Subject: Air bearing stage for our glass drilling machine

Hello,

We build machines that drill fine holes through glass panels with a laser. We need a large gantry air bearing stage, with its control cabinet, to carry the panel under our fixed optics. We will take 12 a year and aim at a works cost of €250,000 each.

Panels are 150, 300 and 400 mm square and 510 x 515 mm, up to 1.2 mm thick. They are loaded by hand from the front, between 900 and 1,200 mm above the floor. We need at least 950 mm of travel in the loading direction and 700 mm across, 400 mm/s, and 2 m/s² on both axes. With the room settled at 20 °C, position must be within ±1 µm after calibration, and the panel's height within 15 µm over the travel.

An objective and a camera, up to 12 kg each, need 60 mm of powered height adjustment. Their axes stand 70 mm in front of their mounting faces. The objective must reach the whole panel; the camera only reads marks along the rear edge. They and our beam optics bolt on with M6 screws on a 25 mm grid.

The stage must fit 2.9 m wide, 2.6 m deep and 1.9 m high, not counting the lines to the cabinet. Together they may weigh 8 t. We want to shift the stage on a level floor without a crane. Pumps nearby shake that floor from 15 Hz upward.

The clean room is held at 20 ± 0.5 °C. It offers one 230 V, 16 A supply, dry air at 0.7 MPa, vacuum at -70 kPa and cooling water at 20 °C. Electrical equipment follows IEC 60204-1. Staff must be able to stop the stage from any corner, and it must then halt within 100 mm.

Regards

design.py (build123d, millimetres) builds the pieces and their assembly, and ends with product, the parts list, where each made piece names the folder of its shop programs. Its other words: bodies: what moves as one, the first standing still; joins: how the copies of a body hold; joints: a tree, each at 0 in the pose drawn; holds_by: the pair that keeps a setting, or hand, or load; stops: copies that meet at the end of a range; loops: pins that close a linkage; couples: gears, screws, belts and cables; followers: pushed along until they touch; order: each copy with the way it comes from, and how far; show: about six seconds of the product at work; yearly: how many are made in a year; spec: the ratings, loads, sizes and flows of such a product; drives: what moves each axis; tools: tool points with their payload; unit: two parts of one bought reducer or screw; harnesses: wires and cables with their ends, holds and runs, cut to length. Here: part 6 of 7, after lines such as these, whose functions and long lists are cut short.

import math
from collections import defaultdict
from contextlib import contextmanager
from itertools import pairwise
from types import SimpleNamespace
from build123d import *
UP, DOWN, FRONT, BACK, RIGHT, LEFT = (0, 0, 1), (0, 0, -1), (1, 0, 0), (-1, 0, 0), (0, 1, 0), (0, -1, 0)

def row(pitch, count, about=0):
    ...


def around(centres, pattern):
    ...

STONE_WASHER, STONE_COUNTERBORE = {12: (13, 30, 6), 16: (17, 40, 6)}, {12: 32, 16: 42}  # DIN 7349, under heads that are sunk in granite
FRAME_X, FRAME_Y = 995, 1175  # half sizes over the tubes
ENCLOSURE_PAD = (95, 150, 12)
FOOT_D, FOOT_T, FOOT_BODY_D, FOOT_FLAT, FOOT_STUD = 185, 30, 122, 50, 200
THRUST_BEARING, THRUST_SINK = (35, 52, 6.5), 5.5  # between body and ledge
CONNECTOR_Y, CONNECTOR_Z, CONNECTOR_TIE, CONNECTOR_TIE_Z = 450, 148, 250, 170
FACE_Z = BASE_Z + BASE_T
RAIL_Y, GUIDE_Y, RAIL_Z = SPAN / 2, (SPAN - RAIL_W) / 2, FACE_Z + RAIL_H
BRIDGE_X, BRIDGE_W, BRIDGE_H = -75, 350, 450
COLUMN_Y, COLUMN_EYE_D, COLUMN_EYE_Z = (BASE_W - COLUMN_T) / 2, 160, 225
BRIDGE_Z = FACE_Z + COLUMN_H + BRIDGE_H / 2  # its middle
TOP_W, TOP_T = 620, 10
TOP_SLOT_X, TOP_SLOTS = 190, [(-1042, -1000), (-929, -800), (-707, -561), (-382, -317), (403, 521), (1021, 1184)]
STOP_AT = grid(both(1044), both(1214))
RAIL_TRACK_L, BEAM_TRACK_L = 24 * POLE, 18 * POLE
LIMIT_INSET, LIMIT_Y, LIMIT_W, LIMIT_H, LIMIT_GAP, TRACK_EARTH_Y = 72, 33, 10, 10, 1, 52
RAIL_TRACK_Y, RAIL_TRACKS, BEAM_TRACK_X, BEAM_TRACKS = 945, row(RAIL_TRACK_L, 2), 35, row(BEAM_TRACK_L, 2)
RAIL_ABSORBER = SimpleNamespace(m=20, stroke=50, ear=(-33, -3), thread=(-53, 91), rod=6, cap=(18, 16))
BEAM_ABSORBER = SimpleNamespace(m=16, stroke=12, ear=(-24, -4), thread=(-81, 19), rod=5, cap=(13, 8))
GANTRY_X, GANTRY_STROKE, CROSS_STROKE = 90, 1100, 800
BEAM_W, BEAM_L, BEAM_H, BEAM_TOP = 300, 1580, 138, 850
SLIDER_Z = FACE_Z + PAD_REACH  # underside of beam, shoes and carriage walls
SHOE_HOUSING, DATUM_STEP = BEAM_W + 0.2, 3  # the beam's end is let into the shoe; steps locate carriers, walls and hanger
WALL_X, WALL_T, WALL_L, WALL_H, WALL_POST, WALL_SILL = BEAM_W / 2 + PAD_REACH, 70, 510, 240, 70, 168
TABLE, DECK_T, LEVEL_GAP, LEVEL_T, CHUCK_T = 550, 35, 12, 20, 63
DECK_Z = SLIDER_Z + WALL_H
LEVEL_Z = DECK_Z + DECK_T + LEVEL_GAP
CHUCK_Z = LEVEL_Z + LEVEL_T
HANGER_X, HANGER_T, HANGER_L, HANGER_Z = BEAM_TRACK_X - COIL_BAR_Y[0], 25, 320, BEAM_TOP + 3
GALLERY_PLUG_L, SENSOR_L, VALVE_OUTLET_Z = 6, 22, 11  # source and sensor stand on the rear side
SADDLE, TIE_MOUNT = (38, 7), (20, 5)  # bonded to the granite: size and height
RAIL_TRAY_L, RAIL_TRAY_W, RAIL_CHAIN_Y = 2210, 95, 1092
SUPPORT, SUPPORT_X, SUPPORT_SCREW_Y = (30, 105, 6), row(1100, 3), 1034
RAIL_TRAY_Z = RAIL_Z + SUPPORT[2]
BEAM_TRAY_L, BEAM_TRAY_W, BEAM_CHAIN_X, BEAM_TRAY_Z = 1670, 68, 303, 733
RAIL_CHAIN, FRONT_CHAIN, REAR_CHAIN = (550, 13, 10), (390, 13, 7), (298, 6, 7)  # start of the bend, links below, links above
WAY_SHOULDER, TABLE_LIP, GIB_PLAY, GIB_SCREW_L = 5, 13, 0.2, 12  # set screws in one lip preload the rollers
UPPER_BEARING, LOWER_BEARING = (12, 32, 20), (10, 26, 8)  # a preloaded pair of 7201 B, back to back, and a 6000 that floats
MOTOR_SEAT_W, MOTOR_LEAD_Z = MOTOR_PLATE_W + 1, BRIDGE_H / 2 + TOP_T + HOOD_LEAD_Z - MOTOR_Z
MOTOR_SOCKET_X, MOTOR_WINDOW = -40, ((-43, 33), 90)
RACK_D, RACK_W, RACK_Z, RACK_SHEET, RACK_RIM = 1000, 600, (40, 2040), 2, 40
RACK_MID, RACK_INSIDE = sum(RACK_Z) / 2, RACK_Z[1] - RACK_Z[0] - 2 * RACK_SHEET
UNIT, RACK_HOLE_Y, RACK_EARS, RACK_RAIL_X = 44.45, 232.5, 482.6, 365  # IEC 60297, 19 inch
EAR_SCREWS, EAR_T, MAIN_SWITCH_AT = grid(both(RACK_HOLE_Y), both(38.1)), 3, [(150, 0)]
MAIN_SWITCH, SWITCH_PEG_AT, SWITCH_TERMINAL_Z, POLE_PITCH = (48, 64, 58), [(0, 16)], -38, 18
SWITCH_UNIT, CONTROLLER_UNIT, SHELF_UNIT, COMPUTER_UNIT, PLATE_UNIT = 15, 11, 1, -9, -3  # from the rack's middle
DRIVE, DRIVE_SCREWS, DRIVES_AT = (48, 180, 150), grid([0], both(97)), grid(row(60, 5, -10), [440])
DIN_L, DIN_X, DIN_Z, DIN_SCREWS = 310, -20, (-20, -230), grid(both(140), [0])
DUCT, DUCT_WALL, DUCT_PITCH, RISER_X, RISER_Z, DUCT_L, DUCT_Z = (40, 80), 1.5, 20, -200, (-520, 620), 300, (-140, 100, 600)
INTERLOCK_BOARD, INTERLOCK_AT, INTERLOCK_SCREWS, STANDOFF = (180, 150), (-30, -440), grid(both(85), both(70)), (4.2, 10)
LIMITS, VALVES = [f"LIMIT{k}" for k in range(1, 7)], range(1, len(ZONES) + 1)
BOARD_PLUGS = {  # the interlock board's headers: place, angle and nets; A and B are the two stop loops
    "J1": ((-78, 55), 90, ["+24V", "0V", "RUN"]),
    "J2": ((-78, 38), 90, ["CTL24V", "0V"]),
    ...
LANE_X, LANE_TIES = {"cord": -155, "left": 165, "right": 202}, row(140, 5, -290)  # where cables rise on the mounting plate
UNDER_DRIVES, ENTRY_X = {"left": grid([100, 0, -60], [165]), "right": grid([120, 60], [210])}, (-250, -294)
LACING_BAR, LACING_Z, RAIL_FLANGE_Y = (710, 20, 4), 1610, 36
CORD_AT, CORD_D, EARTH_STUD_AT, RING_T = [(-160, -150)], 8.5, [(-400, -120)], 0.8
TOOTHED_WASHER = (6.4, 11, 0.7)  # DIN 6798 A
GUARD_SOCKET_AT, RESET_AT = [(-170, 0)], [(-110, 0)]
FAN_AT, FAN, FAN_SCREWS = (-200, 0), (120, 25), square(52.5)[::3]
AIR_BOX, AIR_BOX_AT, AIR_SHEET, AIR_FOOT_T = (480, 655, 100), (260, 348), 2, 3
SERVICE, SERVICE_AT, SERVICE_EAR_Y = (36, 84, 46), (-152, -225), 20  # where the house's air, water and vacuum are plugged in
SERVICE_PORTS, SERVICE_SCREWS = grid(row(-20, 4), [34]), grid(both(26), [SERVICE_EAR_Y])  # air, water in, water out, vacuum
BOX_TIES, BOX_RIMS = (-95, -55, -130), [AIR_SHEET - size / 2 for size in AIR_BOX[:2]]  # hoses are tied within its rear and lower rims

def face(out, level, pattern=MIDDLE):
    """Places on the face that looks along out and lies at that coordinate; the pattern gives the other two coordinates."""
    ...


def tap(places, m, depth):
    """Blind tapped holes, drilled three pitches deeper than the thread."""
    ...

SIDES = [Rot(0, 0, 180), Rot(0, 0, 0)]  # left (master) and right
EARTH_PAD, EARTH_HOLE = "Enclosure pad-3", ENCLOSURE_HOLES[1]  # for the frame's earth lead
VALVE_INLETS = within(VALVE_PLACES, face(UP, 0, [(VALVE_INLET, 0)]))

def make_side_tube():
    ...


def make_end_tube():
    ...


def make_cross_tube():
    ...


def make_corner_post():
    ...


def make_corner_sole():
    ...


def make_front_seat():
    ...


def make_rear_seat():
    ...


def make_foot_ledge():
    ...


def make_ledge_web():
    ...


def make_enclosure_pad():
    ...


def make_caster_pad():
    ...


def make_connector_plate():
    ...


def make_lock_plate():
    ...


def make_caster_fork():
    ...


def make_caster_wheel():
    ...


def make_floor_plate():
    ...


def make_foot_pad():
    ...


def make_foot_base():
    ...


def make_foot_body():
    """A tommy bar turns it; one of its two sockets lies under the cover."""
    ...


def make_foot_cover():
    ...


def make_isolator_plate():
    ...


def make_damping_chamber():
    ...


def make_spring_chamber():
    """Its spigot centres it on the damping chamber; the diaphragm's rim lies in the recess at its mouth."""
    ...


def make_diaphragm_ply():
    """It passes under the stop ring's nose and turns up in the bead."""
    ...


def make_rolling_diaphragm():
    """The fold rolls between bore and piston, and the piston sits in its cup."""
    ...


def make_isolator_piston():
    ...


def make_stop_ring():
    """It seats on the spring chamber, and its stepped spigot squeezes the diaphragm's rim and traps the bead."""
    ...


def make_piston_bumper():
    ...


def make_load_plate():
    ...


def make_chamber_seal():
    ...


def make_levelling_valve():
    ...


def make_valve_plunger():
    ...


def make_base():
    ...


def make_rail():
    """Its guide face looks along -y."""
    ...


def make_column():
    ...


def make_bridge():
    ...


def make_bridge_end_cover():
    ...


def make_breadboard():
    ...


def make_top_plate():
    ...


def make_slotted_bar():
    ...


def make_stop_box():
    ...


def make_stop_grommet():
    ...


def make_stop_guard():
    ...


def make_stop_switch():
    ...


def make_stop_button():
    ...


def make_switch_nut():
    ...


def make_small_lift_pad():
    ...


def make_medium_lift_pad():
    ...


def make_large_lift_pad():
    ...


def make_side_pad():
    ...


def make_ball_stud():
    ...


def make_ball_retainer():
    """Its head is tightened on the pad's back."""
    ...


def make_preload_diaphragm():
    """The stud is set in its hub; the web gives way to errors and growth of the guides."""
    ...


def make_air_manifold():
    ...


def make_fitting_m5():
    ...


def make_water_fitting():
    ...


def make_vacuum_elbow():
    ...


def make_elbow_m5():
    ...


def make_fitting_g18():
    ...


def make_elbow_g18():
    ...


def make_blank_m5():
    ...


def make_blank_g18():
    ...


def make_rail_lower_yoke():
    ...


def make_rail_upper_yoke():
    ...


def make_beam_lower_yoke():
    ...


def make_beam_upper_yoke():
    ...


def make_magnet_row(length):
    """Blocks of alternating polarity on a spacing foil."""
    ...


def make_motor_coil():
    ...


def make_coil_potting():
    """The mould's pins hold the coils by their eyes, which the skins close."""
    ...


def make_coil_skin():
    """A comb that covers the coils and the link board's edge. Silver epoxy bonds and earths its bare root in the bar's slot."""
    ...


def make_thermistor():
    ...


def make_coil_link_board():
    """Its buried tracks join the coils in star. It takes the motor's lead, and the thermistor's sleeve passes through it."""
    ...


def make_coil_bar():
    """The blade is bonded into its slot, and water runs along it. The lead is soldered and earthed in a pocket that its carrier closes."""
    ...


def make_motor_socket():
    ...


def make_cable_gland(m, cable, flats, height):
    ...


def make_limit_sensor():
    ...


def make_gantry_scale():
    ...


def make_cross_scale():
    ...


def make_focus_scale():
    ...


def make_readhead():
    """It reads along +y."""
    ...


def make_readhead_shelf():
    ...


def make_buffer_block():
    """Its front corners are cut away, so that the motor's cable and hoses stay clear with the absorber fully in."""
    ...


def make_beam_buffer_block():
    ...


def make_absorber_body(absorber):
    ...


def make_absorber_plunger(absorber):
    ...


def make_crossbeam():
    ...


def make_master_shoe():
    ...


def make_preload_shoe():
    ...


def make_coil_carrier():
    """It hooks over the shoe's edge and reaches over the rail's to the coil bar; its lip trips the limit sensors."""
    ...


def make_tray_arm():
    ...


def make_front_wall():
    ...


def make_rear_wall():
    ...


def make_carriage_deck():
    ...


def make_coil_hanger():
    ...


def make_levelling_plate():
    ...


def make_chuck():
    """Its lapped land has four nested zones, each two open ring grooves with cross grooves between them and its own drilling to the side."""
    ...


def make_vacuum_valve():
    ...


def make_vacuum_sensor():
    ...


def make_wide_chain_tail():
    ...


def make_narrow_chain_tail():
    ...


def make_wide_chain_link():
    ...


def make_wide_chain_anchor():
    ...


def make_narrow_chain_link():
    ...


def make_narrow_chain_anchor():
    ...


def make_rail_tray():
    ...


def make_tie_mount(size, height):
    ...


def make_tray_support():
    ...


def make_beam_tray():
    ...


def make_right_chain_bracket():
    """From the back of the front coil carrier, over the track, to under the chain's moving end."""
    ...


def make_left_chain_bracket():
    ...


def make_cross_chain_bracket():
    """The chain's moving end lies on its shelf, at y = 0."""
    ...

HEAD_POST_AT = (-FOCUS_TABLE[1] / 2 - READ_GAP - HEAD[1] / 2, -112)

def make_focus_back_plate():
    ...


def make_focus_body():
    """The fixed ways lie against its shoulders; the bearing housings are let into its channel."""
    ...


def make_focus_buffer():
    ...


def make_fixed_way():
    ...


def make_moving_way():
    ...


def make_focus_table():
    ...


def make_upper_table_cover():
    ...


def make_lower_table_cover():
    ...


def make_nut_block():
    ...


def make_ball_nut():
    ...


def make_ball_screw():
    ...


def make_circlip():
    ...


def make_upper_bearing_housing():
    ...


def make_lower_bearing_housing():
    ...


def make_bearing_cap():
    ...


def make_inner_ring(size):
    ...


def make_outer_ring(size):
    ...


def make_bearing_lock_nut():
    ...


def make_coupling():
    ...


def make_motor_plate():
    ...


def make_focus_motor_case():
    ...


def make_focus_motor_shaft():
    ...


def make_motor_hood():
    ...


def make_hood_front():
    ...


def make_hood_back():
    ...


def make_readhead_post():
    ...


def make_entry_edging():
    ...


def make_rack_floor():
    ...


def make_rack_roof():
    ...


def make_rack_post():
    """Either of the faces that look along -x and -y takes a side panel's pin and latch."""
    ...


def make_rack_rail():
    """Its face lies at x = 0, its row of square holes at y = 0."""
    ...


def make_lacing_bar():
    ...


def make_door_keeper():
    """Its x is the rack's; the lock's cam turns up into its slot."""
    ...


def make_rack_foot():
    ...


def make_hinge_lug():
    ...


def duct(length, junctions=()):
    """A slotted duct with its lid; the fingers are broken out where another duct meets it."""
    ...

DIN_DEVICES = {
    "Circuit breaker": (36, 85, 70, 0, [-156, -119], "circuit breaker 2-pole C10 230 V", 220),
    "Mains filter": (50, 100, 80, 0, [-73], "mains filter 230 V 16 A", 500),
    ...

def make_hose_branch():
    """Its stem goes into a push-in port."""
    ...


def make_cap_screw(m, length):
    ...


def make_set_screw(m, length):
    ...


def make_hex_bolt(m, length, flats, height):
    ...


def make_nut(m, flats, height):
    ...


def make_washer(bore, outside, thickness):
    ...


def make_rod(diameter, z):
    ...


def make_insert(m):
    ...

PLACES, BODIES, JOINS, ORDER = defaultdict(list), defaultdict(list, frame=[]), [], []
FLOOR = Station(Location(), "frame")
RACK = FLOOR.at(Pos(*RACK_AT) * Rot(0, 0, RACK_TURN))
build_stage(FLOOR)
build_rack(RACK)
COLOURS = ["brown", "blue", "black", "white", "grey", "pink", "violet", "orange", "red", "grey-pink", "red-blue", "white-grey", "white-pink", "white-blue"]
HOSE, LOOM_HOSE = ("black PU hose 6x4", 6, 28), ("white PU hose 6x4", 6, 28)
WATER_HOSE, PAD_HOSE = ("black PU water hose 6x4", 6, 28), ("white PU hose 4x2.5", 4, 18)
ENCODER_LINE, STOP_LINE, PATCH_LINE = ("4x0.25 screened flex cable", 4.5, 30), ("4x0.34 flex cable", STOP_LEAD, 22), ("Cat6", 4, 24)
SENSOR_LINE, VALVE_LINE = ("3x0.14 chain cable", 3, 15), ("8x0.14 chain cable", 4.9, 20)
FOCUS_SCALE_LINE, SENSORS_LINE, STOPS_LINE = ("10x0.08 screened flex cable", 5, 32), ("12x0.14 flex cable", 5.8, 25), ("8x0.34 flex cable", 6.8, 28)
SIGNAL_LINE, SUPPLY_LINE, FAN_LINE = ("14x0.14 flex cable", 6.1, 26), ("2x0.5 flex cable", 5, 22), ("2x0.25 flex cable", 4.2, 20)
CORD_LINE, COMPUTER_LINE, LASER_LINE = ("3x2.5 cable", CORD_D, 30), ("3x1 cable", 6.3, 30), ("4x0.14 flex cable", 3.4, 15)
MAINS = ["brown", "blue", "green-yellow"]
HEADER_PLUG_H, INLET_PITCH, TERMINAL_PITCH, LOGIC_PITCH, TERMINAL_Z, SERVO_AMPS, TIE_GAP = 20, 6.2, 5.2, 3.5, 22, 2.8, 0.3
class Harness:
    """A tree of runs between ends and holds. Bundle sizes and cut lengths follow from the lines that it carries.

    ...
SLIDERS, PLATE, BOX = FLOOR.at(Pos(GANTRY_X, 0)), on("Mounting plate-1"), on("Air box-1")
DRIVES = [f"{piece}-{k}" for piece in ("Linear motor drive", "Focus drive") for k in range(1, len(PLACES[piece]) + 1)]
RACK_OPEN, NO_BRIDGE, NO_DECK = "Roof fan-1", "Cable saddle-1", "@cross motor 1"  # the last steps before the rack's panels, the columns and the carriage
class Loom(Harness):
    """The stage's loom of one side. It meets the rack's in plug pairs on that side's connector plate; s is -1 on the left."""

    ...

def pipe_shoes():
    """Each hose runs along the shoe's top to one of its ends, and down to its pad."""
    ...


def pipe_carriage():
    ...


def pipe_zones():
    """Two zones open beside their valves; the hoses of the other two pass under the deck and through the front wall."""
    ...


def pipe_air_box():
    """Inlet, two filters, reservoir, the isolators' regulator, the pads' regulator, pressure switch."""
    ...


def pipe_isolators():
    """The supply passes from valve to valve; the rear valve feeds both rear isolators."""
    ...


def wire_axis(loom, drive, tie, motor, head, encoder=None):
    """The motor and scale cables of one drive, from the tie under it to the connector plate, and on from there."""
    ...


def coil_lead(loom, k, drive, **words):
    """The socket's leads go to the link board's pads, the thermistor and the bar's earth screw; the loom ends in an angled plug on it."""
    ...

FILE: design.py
def lay_loom(loom):
    """What both sides have: the way from the rack to the carriage, a gantry motor, stops, limits, air and water."""
    rack, s, right = loom.rack, loom.s, loom.s > 0
    side, n = ("left", "right")[right], 1 + right
    shoe = ("Master shoe-1", "Preload shoe-1")[right]
    sensors, stops = ("J11", "J12") if right else ("J8", "J9")

    # In the rack, and over the floor to the connector plate. The earth shares the stop loops' plug, so it can't be parted under power
    rack.station = PLATE
    lane, under = (rack.ties("Mounting plate-1", f"{side} {part}", after=RACK_OPEN) for part in ("lane", "drives"))
    rack.run(*lane, (LANE_X[side], UNDER_DRIVES[side][0][1], 8), *under)
    for k, ref in enumerate([sensors, stops] + ["J10"] * right):
        x, y = around([INTERLOCK_AT], [BOARD_PLUGS[ref][0]])[0]
        rack.run(lane[0], (LANE_X[side] - 10, y - 10 + 25 * right, 70 + 25 * right), (x, y, 75 + 25 * right - 12 * k), rack.header(ref))
        kind, name, amps = ((SENSORS_LINE, "sensors", 0.02), (STOPS_LINE, "stops", 0.05), (VALVE_LINE, "valves", 0.04))[k]
        rack.from_board(kind, ref, range(1, len(BOARD_PLUGS[ref][2]) + 1), loom.pair(name), amps)
    way, earth = (-0.5, 1)[right], ("stops", 9)
    rack.run(lane[1], *[(170, -375, 45)] * right, (TERMINALS["frame"] + way * TERMINAL_PITCH, -320, TERMINAL_Z), terminal(rack, "frame", LEFT, way=way))
    rack.wire("PE", "frame", 1, *earth, 2.5, MAINS[2], 0)
    rack.station, x = RACK, ENTRY_X[not right]
    entry = rack.ties("Rack floor-1", slice(not right, 2 - right))[0]
    rack.run(lane[0], (x, LANE_X[side] - 50, 140), (x, LANE_X[side] - 60, 24), entry, cover="braid")
    rack.station, tube = FLOOR, -FRAME_X - 14
    rack.run(entry, (30 + 15 * s, 2000 - 70 * s, 14), (-1420 + 70 * s, 1540 - 60 * s, 14), (-1470 + 85 * s, 190 + 90 * s, 14), (-1340 + 10 * s, 65 * s, 70),
             (tube, 65 * s, CONNECTOR_TIE_Z), loom.rack_fan, cover="braid")

    # Up to the base: the cables from the plate, and the hoses from their push-in ports in the air box
    saddle, box = loom.ties(f"Cable saddle-{n}")[0], loom.ties("Air box-1", slice(right, n))[0]
    loom.run(loom.fan, (tube, s * 760, CONNECTOR_TIE_Z), (-1170, s * 900, 190), (-1170, s * 1070, 320), saddle, cover="braid")
    x = AIR_BOX_AT[0] + BOX_TIES[right]
    loom.run(box, *(tuple(RACK.point(x, y, z)) for y, z in ((-450, 30), (-590 - 30 * s, 10))), (-1240 + 30 * s, 1400 - 20 * s, 10),
             (-1220, s * RAIL_CHAIN_Y + 40, 10), (-1210, s * RAIL_CHAIN_Y, 300), saddle, cover="braid")
    if not right:
        lug = loom.end("Frame earth", EARTH_PAD, "ring M6", Plane((*EARTH_HOLE, ENCLOSURE_PAD[2]), UP, RIGHT).location)
        loom.run(loom.fan, (tube, -760, 160), (tube, -820, 80), (tube, -902, 80), lug)
        loom.wire("PE", *earth, lug, 1, 2.5, MAINS[2], 0)
        earth = lug, 1

    # Along the rail: tray, limit sensors, the earth of tray and tracks, and stop switches
    tray, (fixed, moving) = loom.ties(f"Rail tray-{n}", after=NO_BRIDGE), loom.chain("Wide", n, RAIL_CHAIN)
    loom.run(saddle, (-1160, s * RAIL_CHAIN_Y, 640), (-1160, s * RAIL_CHAIN_Y, RAIL_TRAY_Z + 14), *tray, fixed)
    track = [tie for k in ((4, 3) if right else (1, 2)) for tie in loom.ties(f"Rail lower yoke-{k}", slice(None, None, -s), after=f"Rail upper yoke-{k}")]
    track.append(loom.fork((-800, s * 1025, 920), FRONT))
    limits = [loom.plug(f"Limit sensor-{k}", "signal") for k in ((2, 6, 5) if right else (1, 3, 4))]
    loom.run(limits[1], 34, (760, s * 1036, 921), (722, s * 1026, 896), *track, (-860, s * 1060, 922), tray[1])
    loom.run(limits[2], track[-1])
    front, rear = (loom.track_lug(f"Rail upper yoke-{k}", end) for k, end in (((4, 1), (3, -1)) if right else ((1, -1), (2, 1))))
    support = f"Tray support-{3 + right}"
    bond = loom.end("Tray earth", support, "ring M6", Plane((0, 0, SUPPORT[2]), UP, (s, 0, 0)).location)
    loom.run(front, 35, (745, s * 1036, 917), (722, s * 1026, 896), track[0])
    loom.run(rear, track[-1])
    loom.run(track[-1], (-860, s * 1015, RAIL_Z + 5), (-1040, s * SUPPORT_SCREW_Y, RAIL_TRAY_Z + 2), bond)
    loom.wire("PE", *earth, rear, 1, 2.5, MAINS[2], 0)
    for a, b in pairwise([rear, bond, front]):
        loom.wire("PE", a, 1, b, 1, 1.5, MAINS[2], 0)
    for k, limit in enumerate(limits):
        loom.from_board(SENSOR_LINE, sensors, range(3 * k + 1, 3 * k + 4), limit, 0.02, "sensors")
    foot = [loom.ties(f"Tie mount-{k}", after=NO_BRIDGE)[0] for k in ((7, 8, 9, 10) if right else (3, 4, 5, 6))]
    loom.run(*foot, (-1170, s * 1115, FACE_Z + 16), (-1170, s * 1110, FACE_Z - 70), saddle)
    for k, (box_number, x, tie) in enumerate(((n + 2, 930, foot[0]), (n, -930, foot[-1]))):
        switch = loom.end(f"Stop {box_number}", f"Stop switch-{box_number}", "screw", face(BACK, -10, [(0, -40)])[0], pitch=4, after=f"Switch nut-{box_number}")
        loom.run(tie, (x - 40 * (x > 0), s * 1120, FACE_Z + 6), (x, s * STOP_AT[-1][1], FACE_Z + 12), loom.gland(f"Stop grommet-{box_number}", 0), switch)
        loom.from_board(STOP_LINE, stops, range(4 * k + 1, 4 * k + 5), switch, 0.05, "stops")

    # On the gantry's shoe, and on to the carriage
    ramp = loom.ties(f"{side.title()} chain bracket-1")[0]
    loom.run(moving, (10, s * RAIL_CHAIN_Y, 1074), (10, s * 1000, 1062), (GANTRY_X, s * 950, 1031), ramp)
    loom.station = SLIDERS.at(SIDES[right])
    motor, head, down = coil_lead(loom, n, 2 * right), loom.plug(f"Readhead-{n}", "signal", after="@gantry 1"), (0, 830, 961)
    air, water = ([loom.fitting(f"{piece}-{2 * n - k}") for k in (1, 0)] for piece in ("Fitting G18", "Water fitting"))
    loom.run(ramp, down, (100, 812, 935), 85, motor)
    loom.run(ramp, down, (110, 835, 905), (197, 860, 888), 31, water[0])
    loom.run(ramp, down, 38, head)
    loom.run(ramp, down, (22, 742, 925), 43, air[0])
    mount, beam = loom.ties(f"Tie mount-{n}")[0], loom.track_lug(f"Beam upper yoke-{n}", s)
    loom.run(ramp, down, (-5, 720, 900), mount, (0, 590, 894), limits[0])
    loom.run(mount, (s * (BEAM_TRACK_X - TRACK_EARTH_Y), 590, 892), beam)
    loom.wire("PE", front, 1, beam, 1, 1.5, f"flex {MAINS[2]}", 0)
    drop, (fixed, moving) = loom.fork((-BEAM_CHAIN_X, 760, 810), UP), loom.chain("Narrow", 2 - right, REAR_CHAIN if right else FRONT_CHAIN)
    bracket = loom.ties(f"Cross chain bracket-{n}")[0]
    loom.run(ramp, down, (-100, 775, 925), (-BEAM_CHAIN_X, 760, 905), drop, (-BEAM_CHAIN_X, 760, BEAM_TRAY_Z + 11),
             *loom.ties(f"Beam tray-{2 - right}", slice(4 + 2 * right), after="Beam tray-2"), fixed)
    loom.run(air[1], 50, (-BEAM_CHAIN_X, 760, 860), drop)
    loom.run(water[1], 27, (-185, 860, 885), (-170, 800, 858), *loom.bridges(shoe, UP, FRONT, (-225, 800, BEAM_TOP)), (-BEAM_CHAIN_X, 775, 860), drop)
    loom.run(moving, bracket)
    wire_axis(loom, 2 * right, under[-1], motor, head)

    # At the air box
    loom.station = BOX
    supply, chiller = loom.fitting("Hose branch-5", right), loom.fitting("Service connector-1", n)
    x, z, rear, rim = BOX_TIES[right], (20, 82)[right], BOX_RIMS[0], BOX_RIMS[1] + 7
    loom.run(box, (x, rim, 20 - 8 * right), (rear + 6, rim + 15, 20 - 8 * right), *loom.bridges("Air box-1", FRONT, RIGHT, (rear, -190, z), (rear, -80, z)),
             (rear + 4, 6 * s, z), supply)
    loom.run(box, (x, rim, 36), (x, SERVICE_AT[1] + SERVICE_PORTS[n][0], 36), chiller)
    loom.cable(LOOM_HOSE, supply, air[0])
    loom.cable(WATER_HOSE, chiller, water[0])
    return SimpleNamespace(lane=lane, under=under, entry=entry, box=box, foot=foot, bracket=bracket, air=air[1], water=water[1])


def wire_left():
    """It also serves the cross motor and the front wall's pads."""
    loom = Loom("Left", -1)
    at = lay_loom(loom)
    loom.station = SLIDERS
    motor, head = coil_lead(loom, 3, 1, after=NO_DECK), loom.plug("Readhead-3", "signal", after=NO_DECK)
    air, water = loom.fitting("Fitting G18-5"), loom.fitting("Water fitting-6")
    cables, hose = loom.bridges("Front wall-1", UP, FRONT, *[(WALL_X + 12, y, SLIDER_Z + WALL_SILL) for y in (-50, -75)], after="@manifold 4")
    x, z = HANGER_X + HANGER_T, loom.places[motor].position.Z
    loom.run(at.bracket, (BEAM_CHAIN_X, -50, 920), (250, -50, 918), cables, (140, -50, 886), (x + 4, 55, z),
             *loom.bridges("Coil hanger-1", FRONT, RIGHT, (x, 85, z), after=NO_DECK), 33, motor)
    loom.run(cables, (130, -30, 930), 37, head)
    loom.run(at.bracket, (BEAM_CHAIN_X, -75, 916), (250, -75, 916), hose, (120, -75, 884), (115, -200, 866), 34, water)
    loom.run(at.bracket, (BEAM_CHAIN_X, -110, 915), (BEAM_CHAIN_X + 10, -245, 890), 35, air)
    loom.cable(LOOM_HOSE, at.air, air)
    loom.cable(WATER_HOSE, at.water, water)
    wire_axis(loom, 1, at.under[-2], motor, head)


def wire_right():
    """It also serves the rear wall's pads, the chuck and the focus slides."""
    loom = Loom("Right", 1)
    rack, at = loom.rack, lay_loom(loom)
    source, switch, box = loom.fitting("Service connector-1", 3), rack.lead("Pressure switch-1"), rack.ties("Air box-1", slice(2, 3))[0]
    x, rim = BOX_TIES[1], BOX_RIMS[1] + 7
    loom.run(at.box, (x, rim, 36), (x + 15, SERVICE_AT[1] + SERVICE_PORTS[3][0], 36), source)
    rack.station = BOX
    rack.run(box, (BOX_TIES[2], rim - 4, 60), switch)
    rack.station = RACK
    rack.run(at.entry, (ENTRY_X[0], -330, 24), (-170, -420, 4), (70, -420, 4), (AIR_BOX_AT[0] + BOX_TIES[2], -430, 24), box)
    rack.station = PLATE
    rack.run(at.lane[1], (180, -360, 70), (15, -378, 70), rack.header("J7"))
    rack.from_board(SENSOR_LINE, "J7", (1, 2, 3), switch, 0.05)

    loom.station = SLIDERS
    air, water = loom.fitting("Fitting G18-6"), loom.fitting("Water fitting-5", after="Water fitting-5")
    vacuum, sensor = loom.fitting("Vacuum elbow-1"), loom.plug("Vacuum sensor-1", "signal")
    edge, level, roof = -TABLE / 2, LEVEL_Z + LEVEL_T / 2, DECK_Z - DATUM_STEP
    loom.run(at.bracket, (-BEAM_CHAIN_X, 105, 916), (-225, 105, 916), (-225, 30, 890), air)
    loom.run(at.bracket, (-BEAM_CHAIN_X, 120, 916), *loom.bridges("Carriage deck-1", DOWN, FRONT, (-140, 120, roof), (-8, 212, roof), after="@deck 1"),
             (32, 212, roof - 3), 45, water)
    rear = loom.bridges("Levelling plate-1", BACK, RIGHT, (edge, 40, level), (edge, -150, level))
    left = loom.bridges("Levelling plate-1", LEFT, FRONT, (-190, edge, level))[0]
    strip = loom.strip("Valves", "Levelling plate-1", (-170, edge - VALVE_LINE[1] / 2 - TIE_GAP, level), FRONT)
    loom.run(at.bracket, (-BEAM_CHAIN_X, 150, 916), (edge - 10, 150, level), *rear, (edge - 9, edge - 9, level), left, strip)
    loom.run(rear[1], vacuum)
    loom.run(rear[1], (edge - 72, -190, level), 20, sensor)
    for k, inlet in zip(VALVES, VALVE_INLETS):
        valve, (x, _, z), y = loom.plug(f"Vacuum valve-{k}", "coil"), inlet.position, edge - 32 - 6 * (1 - k % 2)
        loom.run(strip, (-150, edge - 3, level), (x - 15, y, level), (x, y, level + 15), (x, y, CHUCK_Z + z), valve)
        for pin, core in enumerate((2 * k - 2, 2 * k - 1), 1):
            loom.wire(BOARD_PLUGS["J10"][2][core], strip, core + 1, valve, pin, 0.14, COLOURS[core], 0.04)
    loom.from_board(VALVE_LINE, "J10", range(1, 9), strip, 0.04, "valves")
    loom.from_board(SENSOR_LINE, "J11", (10, 11, 12), sensor, 0.02, "sensors")
    loom.cable(LOOM_HOSE, at.air, air)
    loom.cable(WATER_HOSE, at.water, water)
    loom.cable(HOSE, source, vacuum)

    loom.station = FLOOR
    top, deck = loom.ties("Top plate-1"), BRIDGE_Z + BRIDGE_H / 2 + TOP_T
    loom.run(*top)
    loom.run(top[-1], (-135, 1075, deck + 9), (-215, 1085, deck + 28), (-280, 1140, deck + 28), (-280, 1165, deck - 70),
             *loom.ties("Cable saddle-3"), *loom.ties("Cable saddle-4"), (-370, COLUMN_Y, 880), (-390, COLUMN_Y, FACE_Z + 14), at.foot[-2], cover="braid")
    for k, (turn, tie) in enumerate(zip(SIDES[::-1], (at.under[0], at.lane[-1])), 1):
        loom.station, case = FLOOR.at(Pos(BRIDGE_X, 0) * turn), f"Focus motor case-{k}"
        motor = loom.end(f"Focus motor {k}", case, "M17 7", face(BACK, MOTOR_SOCKET_X, [(0, MOTOR_LEAD_Z)])[0])
        encoder, head, lane, slot = loom.lead(case), loom.lead(f"Focus readhead-{k}"), (-60, 60)[k - 1], TOP_SLOT_X + 8 * k
        loom.run(top[2], (lane + 10, 0, deck + 18), motor)
        loom.run(top[2], (lane + 15, 0, deck + 45), 50, encoder)
        loom.run(top[(0, 4)[k - 1]], (lane, -350, deck + 4), *loom.bridges("Top plate-1", UP, FRONT, (slot - 108, -350, deck)), (slot - 48, -350, deck + 32),
                 (slot, -350, deck + 32), (slot, -350, deck - 50), (215, -260, 1440), (240, -330, 1300), (278, -240, BRIDGE_Z + HEAD_POST_AT[1]), head)
        wire_axis(loom, 2 + k, tie, motor, head, encoder)


# Places along the terminal row, each of three ways or four narrow ones; like nets are bridged within the row
TERMINALS = dict(zip(["earth", "inlet", "auxiliary", "supply", "switched", *(f"mains {k}" for k in range(1, 6)), "24 V", "torque",
                      *(f"logic {k}" for k in range(1, 6)), "frame"], row(16.5, 18, DIN_X)))
TERMINALS["inlet"] -= INLET_PITCH - TERMINAL_PITCH  # its ways are wider, for 4 mm2


def terminal(harness, name, out=RIGHT, pitch=TERMINAL_PITCH, way=0):
    place = face(out, out[1] * DIN_DEVICES["Terminal row"][1] / 2, [(TERMINALS[name] + way * pitch - DIN_X, TERMINAL_Z)])[0]
    return harness.end(name, "Terminal row-1", "ferrule", place, pitch=pitch)


class Panel(Harness):
    """Wires in the ducts of the mounting plate, at a height of their own."""

    def __init__(self, name, z):
        super().__init__(name, PLATE, RACK_OPEN)
        self.z, self.taps = z, defaultdict(lambda: defaultdict(list))

    def tap(self, end):
        """It leads an end through the nearest slot of the duct that it faces."""
        place = PLATE.place.inverse() * self.places[end]
        (x, y, z), way = place.position, place.z_axis.direction.Y
        duct = min((level for level in DUCT_Z if (level - y) * way > 0), key=lambda level: abs(level - y))
        slot = min(row(DUCT_PITCH, DUCT_L // DUCT_PITCH, RISER_X + (DUCT[0] + DUCT_L) / 2), key=lambda at: abs(at - x))
        self.taps[duct][slot].append((end, (slot, duct - way * (DUCT[0] / 2 + 4), (z + self.z) / 2), (slot, duct, self.z)))
        return end

    def terminal(self, name, pitch=TERMINAL_PITCH):
        return self.tap(terminal(self, name, pitch=pitch))

    def device(self, name, copy, out, x=0, pitch=9, turn=0):
        place = face(out, out[1] * DIN_DEVICES[copy.rpartition("-")[0]][1] / 2, [(x, self.z)])[0] * Rot(0, 0, turn)
        return self.tap(self.end(name, copy, "ferrule", place, pitch=pitch))

    def trunk(self, *beyond, sides=()):
        """It gathers each cross duct into the riser, and leaves that at its top; sides are plugs beside the riser."""
        branches = [(y, [end, (x, y, self.z + 12), (RISER_X + DUCT[0], slot, self.z), (RISER_X, slot, self.z)]) for end, (x, y), slot in sides]
        jacketed = {cable["from"] for cable in self.words["cables"]}
        for duct, slots in self.taps.items():
            first, *others = [(slot, tap) for slot in sorted(slots, reverse=True) for tap in slots[slot]]
            forks = {slot: self.fork((slot - 14, duct, self.z), FRONT) for slot in dict(others)}
            for slot, tap in others:
                self.run(*tap, forks[slot], dressed=tap[0] not in jacketed)
            line = [*forks.values()]
            if any(tap[0] in jacketed for _, tap in others):
                jacketed.add(line[-1])
            self.run(*first[1], *line, dressed=True, **{"in": f"Cross duct-{DUCT_Z.index(duct) + 1}"})
            branches.append((duct, [line[-1], (RISER_X, duct, self.z)]))
        (_, lowest), *others = sorted(branches)
        forks = [self.fork((RISER_X, via[-1][1] + 22, self.z), RIGHT) for _, via in others]
        for via, fork in zip([*(via for _, via in others), lowest], [*forks, forks[0]]):
            self.run(*via, fork, dressed=via[0] not in jacketed)
        self.run(*forks, dressed=True, **{"in": "Riser duct-1"})
        self.run(forks[-1], (RISER_X - 55, LACING_Z - PLATE.point(0, 0, 0)[2], self.z), *beyond, cover="sleeve")


def wire_mains():
    cord = Harness("Mains cord", RACK, RACK_OPEN)
    (x, y), lane = CORD_AT[0], cord.ties("Mounting plate-1", "cord")
    cord.single(CORD_LINE, cord.open_end("wall", (-900, y, 5), FRONT), (x - 120, y, 5), (x, y, 5), cord.gland("Cord gland-1", 18), (x, y, 170), (-350, y, 220), *lane,
                terminal(cord, "inlet", LEFT, INLET_PITCH), cores=[(net, k, k, colour, 13 * (k < 3)) for k, (net, colour) in enumerate(zip(("L", "N", "PE"), MAINS), 1)])
    earth = Harness("Rack earth", PLATE, RACK_OPEN)
    stud = earth.end("stud", "Earth stud-1", "ring M6", Plane((0, 0, RACK_SHEET), UP, LEFT).location)
    earth.run(terminal(earth, "earth", LEFT), (-170, -330, 6), (-170, -525, 4), *earth.ties("Mounting plate-1", "earth"), (RISER_X, -680, 2), (-185, -850, -35), stud)
    earth.wire("PE", "earth", 1, stud, 1, 2.5, MAINS[2], 0)
    lead = Harness("Computer cord", PLATE, RACK_OPEN)
    lead.single(COMPUTER_LINE, terminal(lead, "auxiliary", LEFT), (TERMINALS["auxiliary"], -310, TERMINAL_Z), (-140, -310, 150), lead.plug("Rack computer-1", "mains"),
                cores=[(net, k, k, colour, int(k < 3)) for k, (net, colour) in enumerate(zip(("L6", "N6", "PE"), MAINS), 1)])

    panel = Panel("Mains", TERMINAL_Z)
    switchgear = ("Circuit breaker-1", "Circuit breaker-2", "Mains filter-1", "Contactor-1", "Contactor-2")
    tops, bottoms = ({copy: panel.device(f"{copy} {name}", copy, out, pitch=POLE_PITCH if "breaker" in copy else 9) for copy in switchgear}
                     for name, out in (("in", RIGHT), ("out", LEFT)))
    line, load = (panel.end(f"Main switch {name}", "Main switch-1", "ferrule", face(out, out[1] * MAIN_SWITCH[1] / 2, [(0, SWITCH_TERMINAL_Z)])[0], pitch=POLE_PITCH)
                  for name, out in (("in", RIGHT), ("out", LEFT)))
    inlet = panel.terminal("inlet", INLET_PITCH)
    panel.wires(["L", "N"], inlet, line, 4, MAINS, 13)
    for k, amps in ((1, 10), (2, 3)):
        for pin, (net, colour) in enumerate(zip(("L1", "N1"), MAINS), 1):
            panel.wire(net, load, pin, tops[f"Circuit breaker-{k}"], pin, 2.5, colour, amps)
    stages = ["Circuit breaker-1", "Mains filter-1", "Contactor-1", "Contactor-2"]
    for k, (a, b) in enumerate(zip(stages, [*map(tops.get, stages[1:]), panel.terminal("switched")]), 2):
        panel.wires([f"L{k}", f"N{k}"], bottoms[a], b, 2.5, MAINS, 10)
    panel.wire("PE", inlet, 3, tops["Mains filter-1"], 3, 2.5, MAINS[2], 0)
    panel.wires(["L6", "N6"], bottoms["Circuit breaker-2"], panel.terminal("auxiliary"), 1.5, MAINS, 3)
    panel.wires(["L6", "N6", "PE"], panel.terminal("supply"), panel.device("Supply in", "Power supply-1", LEFT), 1.5, MAINS, 1.5)
    for k, drive in enumerate(DRIVES, 1):
        panel.wires(["L5", "N5", "PE"], panel.terminal(f"mains {k}"), panel.tap(panel.plug(drive, "mains")), 1.5, MAINS, 2)
    bar = panel.ties("Lacing bar-1", slice(4), shift=-9)
    panel.trunk(*bar)
    panel.station = RACK
    x, y, z = RACK_RAIL_X + SWITCH_TERMINAL_Z, MAIN_SWITCH_AT[0][0], RACK_MID + SWITCH_UNIT * UNIT
    fork = panel.fork((x - 85, y, z), FRONT)
    panel.run(bar[-1], (200, -250, 1640), (185, y, z), fork, cover="conduit 16")
    for end, rise in ((line, 72), (load, -72)):
        panel.run(fork, (x - 58, y, z), (x - 52, y, z + rise), (x, y, z + rise), end, cover="sleeve")


def wire_control():
    panel, pair = Panel("Control", 52), ["red", "blue"]
    panel.wires(["+24V", "0V"], panel.device("Supply out", "Power supply-1", RIGHT), panel.terminal("24 V"), 1.5, pair, 6)
    for k, drive in enumerate(DRIVES, 1):
        panel.wires(["+24V", "0V"], panel.terminal(f"logic {k}", LOGIC_PITCH), panel.tap(panel.plug(drive, "logic")), 1, pair, 0.6)
    for a, b in pairwise(["logic 1", *(f"{drive} logic" for drive in DRIVES)]):  # looped from drive to drive in twin ferrules
        for pin, net, colour in ((3, "STO", "orange"), (4, "RUN", "violet")):
            panel.wire(net, a, pin, b, pin, 0.5, colour, 0.1)
    plugs = [panel.header(f"J{k}") for k in range(1, 7)]
    torque = panel.terminal("torque", LOGIC_PITCH)
    panel.wires(["+24V", "0V"], torque, "J1", 1.5, pair, 3)

    inputs, outputs = (panel.device(f"Relay {name}", "Safety relay-1", out, pitch=4, turn=90) for name, out in (("in", LEFT), ("out", RIGHT)))
    panel.wires(BOARD_PLUGS["J4"][2], "J4", inputs, 0.5, [*pair, *COLOURS[2:]], 0.5)
    panel.wire("STO", outputs, 5, torque, 3, 0.5, "orange", 0.1)
    panel.wire("RUN", outputs, 6, torque, 4, 0.5, "violet", 0.1)
    panel.wire("RUN", "24 V", 3, "J1", 3, 0.5, "violet", 0.02)
    contactors = [panel.device(f"Contactor {k} coil", f"Contactor-{k}", RIGHT, pitch=5) for k in (1, 2)]
    for k, coil in enumerate(contactors):
        panel.wire(f"COIL{k + 1}", outputs, 2 * k + 1, coil, 1, 0.5, "red", 0.2)
        panel.wire("0V", outputs, 2 * k + 2, coil, 2, 0.5, "blue", 0.2)
    guard = panel.end("Guard socket", "Guard socket-1", "solder", face(DOWN, -12)[0], pitch=1.5)
    reset = panel.end("Reset button", "Reset button-1", "ferrule", face(DOWN, -45)[0], pitch=8)
    panel.from_board(STOP_LINE, "J5", range(1, 5), guard, 0.05)
    panel.cable(LASER_LINE, outputs, guard, [(f"LASER {net}", 7 + k, 9 + k, COLOURS[k], 0.05) for k, net in enumerate(("A1", "A2", "B1", "B2"))])
    for net, *ends in (("START", "J5", 5, reset, 1), ("WATCH1", reset, 2, contactors[0], 3),
                       ("WATCH2", contactors[0], 4, contactors[1], 3), ("RESET", contactors[1], 4, "J5", 6)):
        panel.wire(net, *ends, 0.25, "white", 0.05)

    supply, signals, trigger = (panel.plug("Motion controller-1", socket) for socket in ("supply", "signals", "trigger"))
    fan = panel.lead("Roof fan-1")
    panel.from_board(SUPPLY_LINE, "J2", (1, 2), supply, 1.7)
    panel.from_board(FAN_LINE, "J3", (1, 2), fan, 0.2)
    panel.from_board(SIGNAL_LINE, "J6", range(1, 15), signals, 0.02)
    panel.cable(ENCODER_LINE, trigger, guard, [(net, k, 4 + k, colour, 0.02) for k, (net, colour) in enumerate(zip(("FIRE+", "FIRE-", "GATE+", "GATE-"), COLOURS), 1)])
    bar = panel.ties("Lacing bar-1", shift=9)
    places = around([INTERLOCK_AT], [BOARD_PLUGS[ref][0] for ref in plugs])
    panel.trunk(*bar, sides=zip(plugs, places, (-370, -390, -410, -450, -490, -330)))
    panel.station = RACK
    for plug, x, y in ((supply, -30, -185), (signals, -50, -130), (trigger, -190, -70)):
        panel.run(bar[1], (x, -250, LACING_Z - 15), (x, y, RACK_MID + CONTROLLER_UNIT * UNIT), plug)
    panel.run(bar[0], (FAN_AT[0], -250, 1700), (FAN_AT[0], -250, 2030), *panel.bridges("Rack roof-1", DOWN, RIGHT, (FAN_AT[0], -160, RACK_Z[1] - RACK_SHEET)), fan,
              cover="sleeve")
    rail = panel.bridges("Rack rail-3", RIGHT, UP, *[(RACK_RAIL_X - 25, RACK_SHEET - RACK_HOLE_Y - RAIL_FLANGE_Y, z) for z in row(-130, 3, 1330)])
    panel.run(bar[-1], (RACK_RAIL_X - 25, -258, LACING_Z - 9), *rail)
    for end, ((y, _),) in ((guard, GUARD_SOCKET_AT), (reset, RESET_AT)):
        panel.run(rail[-1], (330, -255, 1130), (260, -240, 1090), (260, y, RACK_MID + SHELF_UNIT * UNIT), end)


def wire_bus():
    """Patch leads from computer to controller, and from there from drive to drive."""
    host = Harness("Host lead", RACK, RACK_OPEN)
    host.single(PATCH_LINE, host.plug("Rack computer-1", "host"), (-110, -110, RACK_MID + COMPUTER_UNIT * UNIT), (-40, -20, RACK_MID + CONTROLLER_UNIT * UNIT),
                host.plug("Motion controller-1", "host"))
    for k, (a, b) in enumerate(pairwise(["Motion controller-1", *DRIVES])):
        lead, (x, y) = Harness(f"Bus lead {k + 1}", PLATE, RACK_OPEN), DRIVES_AT[k]
        corners = [(DRIVES_AT[k - 1][0], y + 25, DRIVE[2] + 60), (x, y + 60, DRIVE[2] + 60)] if k else [(20, 622, 300), (x, y + 60, 250)]
        lead.single(PATCH_LINE, lead.plug(a, "bus out"), *corners, lead.plug(b, "bus in"))


for lay in (pipe_shoes, pipe_carriage, pipe_zones, pipe_air_box, pipe_isolators, wire_left, wire_right, wire_mains, wire_control, wire_bus):
    lay()


def copies(name, piece):
    return [place * piece for place in PLACES[name]]


if __name__ == "__main__":
    assembly = Compound(children=[
        *copies("Floor plate", make_floor_plate()),  # Floor plate
        *copies("Side tube", make_side_tube()),  # Side tube
        *copies("End tube", make_end_tube()),  # End tube
        *copies("Cross tube", make_cross_tube()),  # Cross tube
        *copies("Corner post", make_corner_post()),  # Corner post
        *copies("Corner sole", make_corner_sole()),  # Corner sole

        *copies("Foot ledge", make_foot_ledge()),  # Foot ledge
        *copies("Ledge web", make_ledge_web()),  # Ledge web
        *copies("Front seat", make_front_seat()),  # Front seat
        *copies("Caster pad", make_caster_pad()),  # Caster pad
        *copies("Rear seat", make_rear_seat()),  # Rear seat
        *copies("Enclosure pad", make_enclosure_pad()),  # Enclosure pad
        *copies("Connector plate", make_connector_plate()),  # Connector plate
        *copies("Caster fork", make_caster_fork()),  # Caster fork
        *copies("Caster wheel", make_caster_wheel()),  # Caster wheel
        *copies("Foot base", make_foot_base()),  # Foot base
        *copies("Foot pad", make_foot_pad()),  # Foot pad
        *copies("Foot stud", make_rod(16, (-FOOT_STUD, 0))),  # Foot stud
        *copies("Foot body", make_foot_body()),  # Foot body
        *copies("Thrust bearing", make_washer(*THRUST_BEARING)),  # Thrust bearing
        *copies("Foot cover", make_foot_cover()),  # Foot cover
        *copies("Cap screw M4x8", make_cap_screw(4, 8)),  # Cap screw M4x8
        *copies("Washer M16", make_washer(17, 30, 3)),  # Washer M16
        *copies("Nut M16", make_nut(16, 24, 14.8)),  # Nut M16
        *copies("Lock plate", make_lock_plate()),  # Lock plate
        *copies("Cap screw M8x20", make_cap_screw(8, 20)),  # Cap screw M8x20
        *copies("Damping chamber", make_damping_chamber()),  # Damping chamber
        *copies("Isolator plate", make_isolator_plate()),  # Isolator plate
        *copies("Cap screw M5x12", make_cap_screw(5, 12)),  # Cap screw M5x12
        *copies("Chamber seal", make_chamber_seal()),  # Chamber seal
        *copies("Spring chamber", make_spring_chamber()),  # Spring chamber
        *copies("Diaphragm ply", make_diaphragm_ply()),  # Diaphragm ply
        *copies("Rolling diaphragm", make_rolling_diaphragm()),  # Rolling diaphragm
        *copies("Isolator piston", make_isolator_piston()),  # Isolator piston
        *copies("Stop ring", make_stop_ring()),  # Stop ring
        *copies("Piston bumper", make_piston_bumper()),  # Piston bumper
        *copies("Cap screw M6x110", make_cap_screw(6, 110)),  # Cap screw M6x110
        *copies("Load plate", make_load_plate()),  # Load plate
        *copies("Cap screw M8x25", make_cap_screw(8, 25)),  # Cap screw M8x25
        *copies("Cap screw M10x20", make_cap_screw(10, 20)),  # Cap screw M10x20
        *copies("Elbow G18", make_elbow_g18()),  # Elbow G18
        *copies("Nut M10", make_nut(10, 16, 8.4)),  # Nut M10
        *copies("Valve height screw", make_hex_bolt(10, 90, 16, 6.4)),  # Valve height screw
        *copies("Thin nut M10", make_nut(10, 16, 5)),  # Thin nut M10
        *copies("Levelling valve", make_levelling_valve()),  # Levelling valve
        *copies("Valve plunger", make_valve_plunger()),  # Valve plunger
        *copies("Hose branch", make_hose_branch()),  # Hose branch
        *copies("Toothed washer", make_washer(*TOOTHED_WASHER)),  # Toothed washer
        *copies("Cap screw M6x12", make_cap_screw(6, 12)),  # Cap screw M6x12
        *copies("Base", make_base()),  # Base
        *copies("Insert M12", make_insert(12)),  # Insert M12
        *copies("Insert M16", make_insert(16)),  # Insert M16
        *copies("Insert M8", make_insert(8)),  # Insert M8
        *copies("Insert M4", make_insert(4)),  # Insert M4
        *copies("Rail", make_rail()),  # Rail
        *copies("Insert M5", make_insert(5)),  # Insert M5
        *copies("Insert M6", make_insert(6)),  # Insert M6
        *copies("Thick washer M12", make_washer(*STONE_WASHER[12])),  # Thick washer M12
        *copies("Cap screw M12x200", make_cap_screw(12, 200)),  # Cap screw M12x200
        *copies("Crossbeam", make_crossbeam()),  # Crossbeam
        *copies("Cross scale", make_cross_scale()),  # Cross scale
        *copies("Beam lower yoke", make_beam_lower_yoke()),  # Beam lower yoke
        *copies("Beam magnet row", make_magnet_row(BEAM_TRACK_L)),  # Beam magnet row
        *copies("Beam upper yoke", make_beam_upper_yoke()),  # Beam upper yoke
        *copies("Cap screw M6x20", make_cap_screw(6, 20)),  # Cap screw M6x20
        *copies("Cap screw M5x40", make_cap_screw(5, 40)),  # Cap screw M5x40
        *copies("Limit sensor", make_limit_sensor()),  # Limit sensor
        *copies("Cap screw M3x16", make_cap_screw(3, 16)),  # Cap screw M3x16
        *copies("Master shoe", make_master_shoe()),  # Master shoe
        *copies("Cap screw M12x80", make_cap_screw(12, 80)),  # Cap screw M12x80
        *copies("Medium lift pad", make_medium_lift_pad()),  # Medium lift pad
        *copies("Ball stud", make_ball_stud()),  # Ball stud
        *copies("Ball retainer", make_ball_retainer()),  # Ball retainer
        *copies("Fitting M5", make_fitting_m5()),  # Fitting M5
        *copies("Stud lock nut", make_nut(10, 16, 5)),  # Stud lock nut
        *copies("Side pad", make_side_pad()),  # Side pad
        *copies("Readhead shelf", make_readhead_shelf()),  # Readhead shelf
        *copies("Cap screw M4x12", make_cap_screw(4, 12)),  # Cap screw M4x12
        *copies("Readhead", make_readhead()),  # Readhead
        *copies("Cap screw M3x20", make_cap_screw(3, 20)),  # Cap screw M3x20
        *copies("Coil carrier", make_coil_carrier()),  # Coil carrier
        *copies("Cap screw M8x30", make_cap_screw(8, 30)),  # Cap screw M8x30
        *copies("Motor coil", make_motor_coil()),  # Motor coil
        *copies("Thermistor", make_thermistor()),  # Thermistor
        *copies("Coil potting", make_coil_potting()),  # Coil potting
        *copies("Coil link board", make_coil_link_board()),  # Coil link board
        *copies("Coil skin", make_coil_skin()),  # Coil skin
        *copies("Coil bar", make_coil_bar()),  # Coil bar
        *copies("Water fitting", make_water_fitting()),  # Water fitting
        *copies("Motor socket", make_motor_socket()),  # Motor socket
        *copies("Cap screw M3x6", make_cap_screw(3, 6)),  # Cap screw M3x6
        *copies("Tray arm", make_tray_arm()),  # Tray arm
        *copies("Cap screw M6x30", make_cap_screw(6, 30)),  # Cap screw M6x30
        *copies("Preload shoe", make_preload_shoe()),  # Preload shoe
        *copies("Large lift pad", make_large_lift_pad()),  # Large lift pad
        *copies("Preload diaphragm", make_preload_diaphragm()),  # Preload diaphragm
        *copies("Cap screw M4x16", make_cap_screw(4, 16)),  # Cap screw M4x16
        *copies("Buffer block", make_buffer_block()),  # Buffer block
        *copies("Beam buffer block", make_beam_buffer_block()),  # Beam buffer block
        *copies("Absorber body", make_absorber_body(RAIL_ABSORBER)),  # Absorber body
        *copies("Absorber plunger", make_absorber_plunger(RAIL_ABSORBER)),  # Absorber plunger
        *copies("Absorber nut", make_nut(20, 30, 10)),  # Absorber nut
        *copies("Beam absorber body", make_absorber_body(BEAM_ABSORBER)),  # Beam absorber body
        *copies("Beam absorber plunger", make_absorber_plunger(BEAM_ABSORBER)),  # Beam absorber plunger
        *copies("Beam absorber nut", make_nut(16, 24, 8)),  # Beam absorber nut
        *copies("Cap screw M6x45", make_cap_screw(6, 45)),  # Cap screw M6x45
        *copies("Air manifold", make_air_manifold()),  # Air manifold
        *copies("Fitting G18", make_fitting_g18()),  # Fitting G18
        *copies("Cap screw M4x25", make_cap_screw(4, 25)),  # Cap screw M4x25
        *copies("Blank M5", make_blank_m5()),  # Blank M5
        *copies("Gantry scale", make_gantry_scale()),  # Gantry scale
        *copies("Rail lower yoke", make_rail_lower_yoke()),  # Rail lower yoke
        *copies("Rail magnet row", make_magnet_row(RAIL_TRACK_L)),  # Rail magnet row
        *copies("Rail upper yoke", make_rail_upper_yoke()),  # Rail upper yoke
        *copies("Rail tray", make_rail_tray()),  # Rail tray
        *copies("Tray support", make_tray_support()),  # Tray support
        *copies("Cap screw M6x16", make_cap_screw(6, 16)),  # Cap screw M6x16
        *copies("Coil hanger", make_coil_hanger()),  # Coil hanger
        *copies("Cap screw M5x25", make_cap_screw(5, 25)),  # Cap screw M5x25
        *copies("Front wall", make_front_wall()),  # Front wall
        *copies("Cross chain bracket", make_cross_chain_bracket()),  # Cross chain bracket
        *copies("Rear wall", make_rear_wall()),  # Rear wall
        *copies("Small lift pad", make_small_lift_pad()),  # Small lift pad
        *copies("Blank G18", make_blank_g18()),  # Blank G18
        *copies("Carriage deck", make_carriage_deck()),  # Carriage deck
        *copies("Jack screw", make_hex_bolt(8, 80, 13, 5.3)),  # Jack screw
        *copies("Cap screw M8x40", make_cap_screw(8, 40)),  # Cap screw M8x40
        *copies("Chuck", make_chuck()),  # Chuck
        *copies("Gallery plug", make_set_screw(5, GALLERY_PLUG_L)),  # Gallery plug
        *copies("Levelling plate", make_levelling_plate()),  # Levelling plate
        *copies("Elbow M5", make_elbow_m5()),  # Elbow M5
        *copies("Vacuum elbow", make_vacuum_elbow()),  # Vacuum elbow
        *copies("Vacuum sensor", make_vacuum_sensor()),  # Vacuum sensor
        *copies("Vacuum valve", make_vacuum_valve()),  # Vacuum valve
        *copies("Cap screw M3x25", make_cap_screw(3, 25)),  # Cap screw M3x25
        *copies("Cap screw M8x50", make_cap_screw(8, 50)),  # Cap screw M8x50
        *copies("Left chain bracket", make_left_chain_bracket()),  # Left chain bracket
        *copies("Right chain bracket", make_right_chain_bracket()),  # Right chain bracket
        *copies("Wide chain anchor", make_wide_chain_anchor()),  # Wide chain anchor
        *copies("Cap screw M4x40", make_cap_screw(4, 40)),  # Cap screw M4x40
        *copies("Wide chain link", make_wide_chain_link()),  # Wide chain link
        *copies("Wide chain tail", make_wide_chain_tail()),  # Wide chain tail
        *copies("Beam tray", make_beam_tray()),  # Beam tray
        *copies("Narrow chain anchor", make_narrow_chain_anchor()),  # Narrow chain anchor
        *copies("Narrow chain link", make_narrow_chain_link()),  # Narrow chain link
        *copies("Narrow chain tail", make_narrow_chain_tail()),  # Narrow chain tail
        *copies("Tie mount", make_tie_mount(*TIE_MOUNT)),  # Tie mount
        *copies("Cable saddle", make_tie_mount(*SADDLE)),  # Cable saddle
        *copies("Column", make_column()),  # Column
        *copies("Cap screw M16x200", make_cap_screw(16, 200)),  # Cap screw M16x200
        *copies("Bridge", make_bridge()),  # Bridge
        *copies("Thick washer M16", make_washer(*STONE_WASHER[16])),  # Thick washer M16
        *copies("Cap screw M16x300", make_cap_screw(16, 300)),  # Cap screw M16x300
        *copies("Bridge end cover", make_bridge_end_cover()),  # Bridge end cover
        *copies("Breadboard", make_breadboard()),  # Breadboard
        *copies("Focus back plate", make_focus_back_plate()),  # Focus back plate
        *copies("Focus body", make_focus_body()),  # Focus body
        *copies("Cap screw M8x60", make_cap_screw(8, 60)),  # Cap screw M8x60
        *copies("Cap screw M6x70", make_cap_screw(6, 70)),  # Cap screw M6x70
        *copies("Focus buffer", make_focus_buffer()),  # Focus buffer
        *copies("Ball screw", make_ball_screw()),  # Ball screw
        *copies("Ball nut", make_ball_nut()),  # Ball nut
        *copies("Nut block", make_nut_block()),  # Nut block
        *copies("Cap screw M5x20", make_cap_screw(5, 20)),  # Cap screw M5x20
        *copies("Upper bearing housing", make_upper_bearing_housing()),  # Upper bearing housing
        *copies("Upper bearing outer ring", make_outer_ring(UPPER_BEARING)),  # Upper bearing outer ring
        *copies("Upper bearing inner ring", make_inner_ring(UPPER_BEARING)),  # Upper bearing inner ring
        *copies("Bearing cap", make_bearing_cap()),  # Bearing cap
        *copies("Bearing lock nut", make_bearing_lock_nut()),  # Bearing lock nut
        *copies("Lower bearing outer ring", make_outer_ring(LOWER_BEARING)),  # Lower bearing outer ring
        *copies("Lower bearing inner ring", make_inner_ring(LOWER_BEARING)),  # Lower bearing inner ring
        *copies("Circlip", make_circlip()),  # Circlip
        *copies("Lower bearing housing", make_lower_bearing_housing()),  # Lower bearing housing
        *copies("Cap screw M6x40", make_cap_screw(6, 40)),  # Cap screw M6x40
        *copies("Coupling", make_coupling()),  # Coupling
        *copies("Motor plate", make_motor_plate()),  # Motor plate
        *copies("Cap screw M6x25", make_cap_screw(6, 25)),  # Cap screw M6x25
        *copies("Focus motor case", make_focus_motor_case()),  # Focus motor case
        *copies("Focus motor shaft", make_focus_motor_shaft()),  # Focus motor shaft
        *copies("Cap screw M5x16", make_cap_screw(5, 16)),  # Cap screw M5x16
        *copies("Fixed way", make_fixed_way()),  # Fixed way
        *copies("Moving way", make_moving_way()),  # Moving way
        *copies("Focus table", make_focus_table()),  # Focus table
        *copies("Gib screw", make_set_screw(5, GIB_SCREW_L)),  # Gib screw
        *copies("Upper table cover", make_upper_table_cover()),  # Upper table cover
        *copies("Cap screw M3x8", make_cap_screw(3, 8)),  # Cap screw M3x8
        *copies("Lower table cover", make_lower_table_cover()),  # Lower table cover
        *copies("Focus scale", make_focus_scale()),  # Focus scale
        *copies("Readhead post", make_readhead_post()),  # Readhead post
        *copies("Focus readhead", make_readhead()),  # Focus readhead
        *copies("Top plate", make_top_plate()),  # Top plate
        *copies("Motor hood", make_motor_hood()),  # Motor hood
        *copies("Hood front", make_hood_front()),  # Hood front
        *copies("Hood back", make_hood_back()),  # Hood back
        *copies("Slotted bar", make_slotted_bar()),  # Slotted bar
        *copies("Stop box", make_stop_box()),  # Stop box
        *copies("Stop grommet", make_stop_grommet()),  # Stop grommet
        *copies("Stop guard", make_stop_guard()),  # Stop guard
        *copies("Stop switch", make_stop_switch()),  # Stop switch
        *copies("Stop button", make_stop_button()),  # Stop button
        *copies("Switch nut", make_switch_nut()),  # Switch nut
        *copies("Rack floor", make_rack_floor()),  # Rack floor
        *copies("Rack post", make_rack_post()),  # Rack post
        *copies("Rack rail", make_rack_rail()),  # Rack rail
        *copies("Lacing bar", make_lacing_bar()),  # Lacing bar
        *copies("Rack roof", make_rack_roof()),  # Rack roof
        *copies("Hinge lug", make_hinge_lug()),  # Hinge lug
        *copies("Door keeper", make_door_keeper()),  # Door keeper
        *copies("Rack foot", make_rack_foot()),  # Rack foot
        *copies("Entry edging", make_entry_edging()),  # Entry edging
        *copies("Cord gland", make_cable_gland(16, CORD_D, 19, 25)),  # Cord gland
        *copies("Gland nut", make_nut(16, 19, 3)),  # Gland nut
        *copies("Earth stud", make_rod(6, (0, 16))),  # Earth stud
        *copies("Nut M6", make_nut(6, 10, 5.2)),  # Nut M6
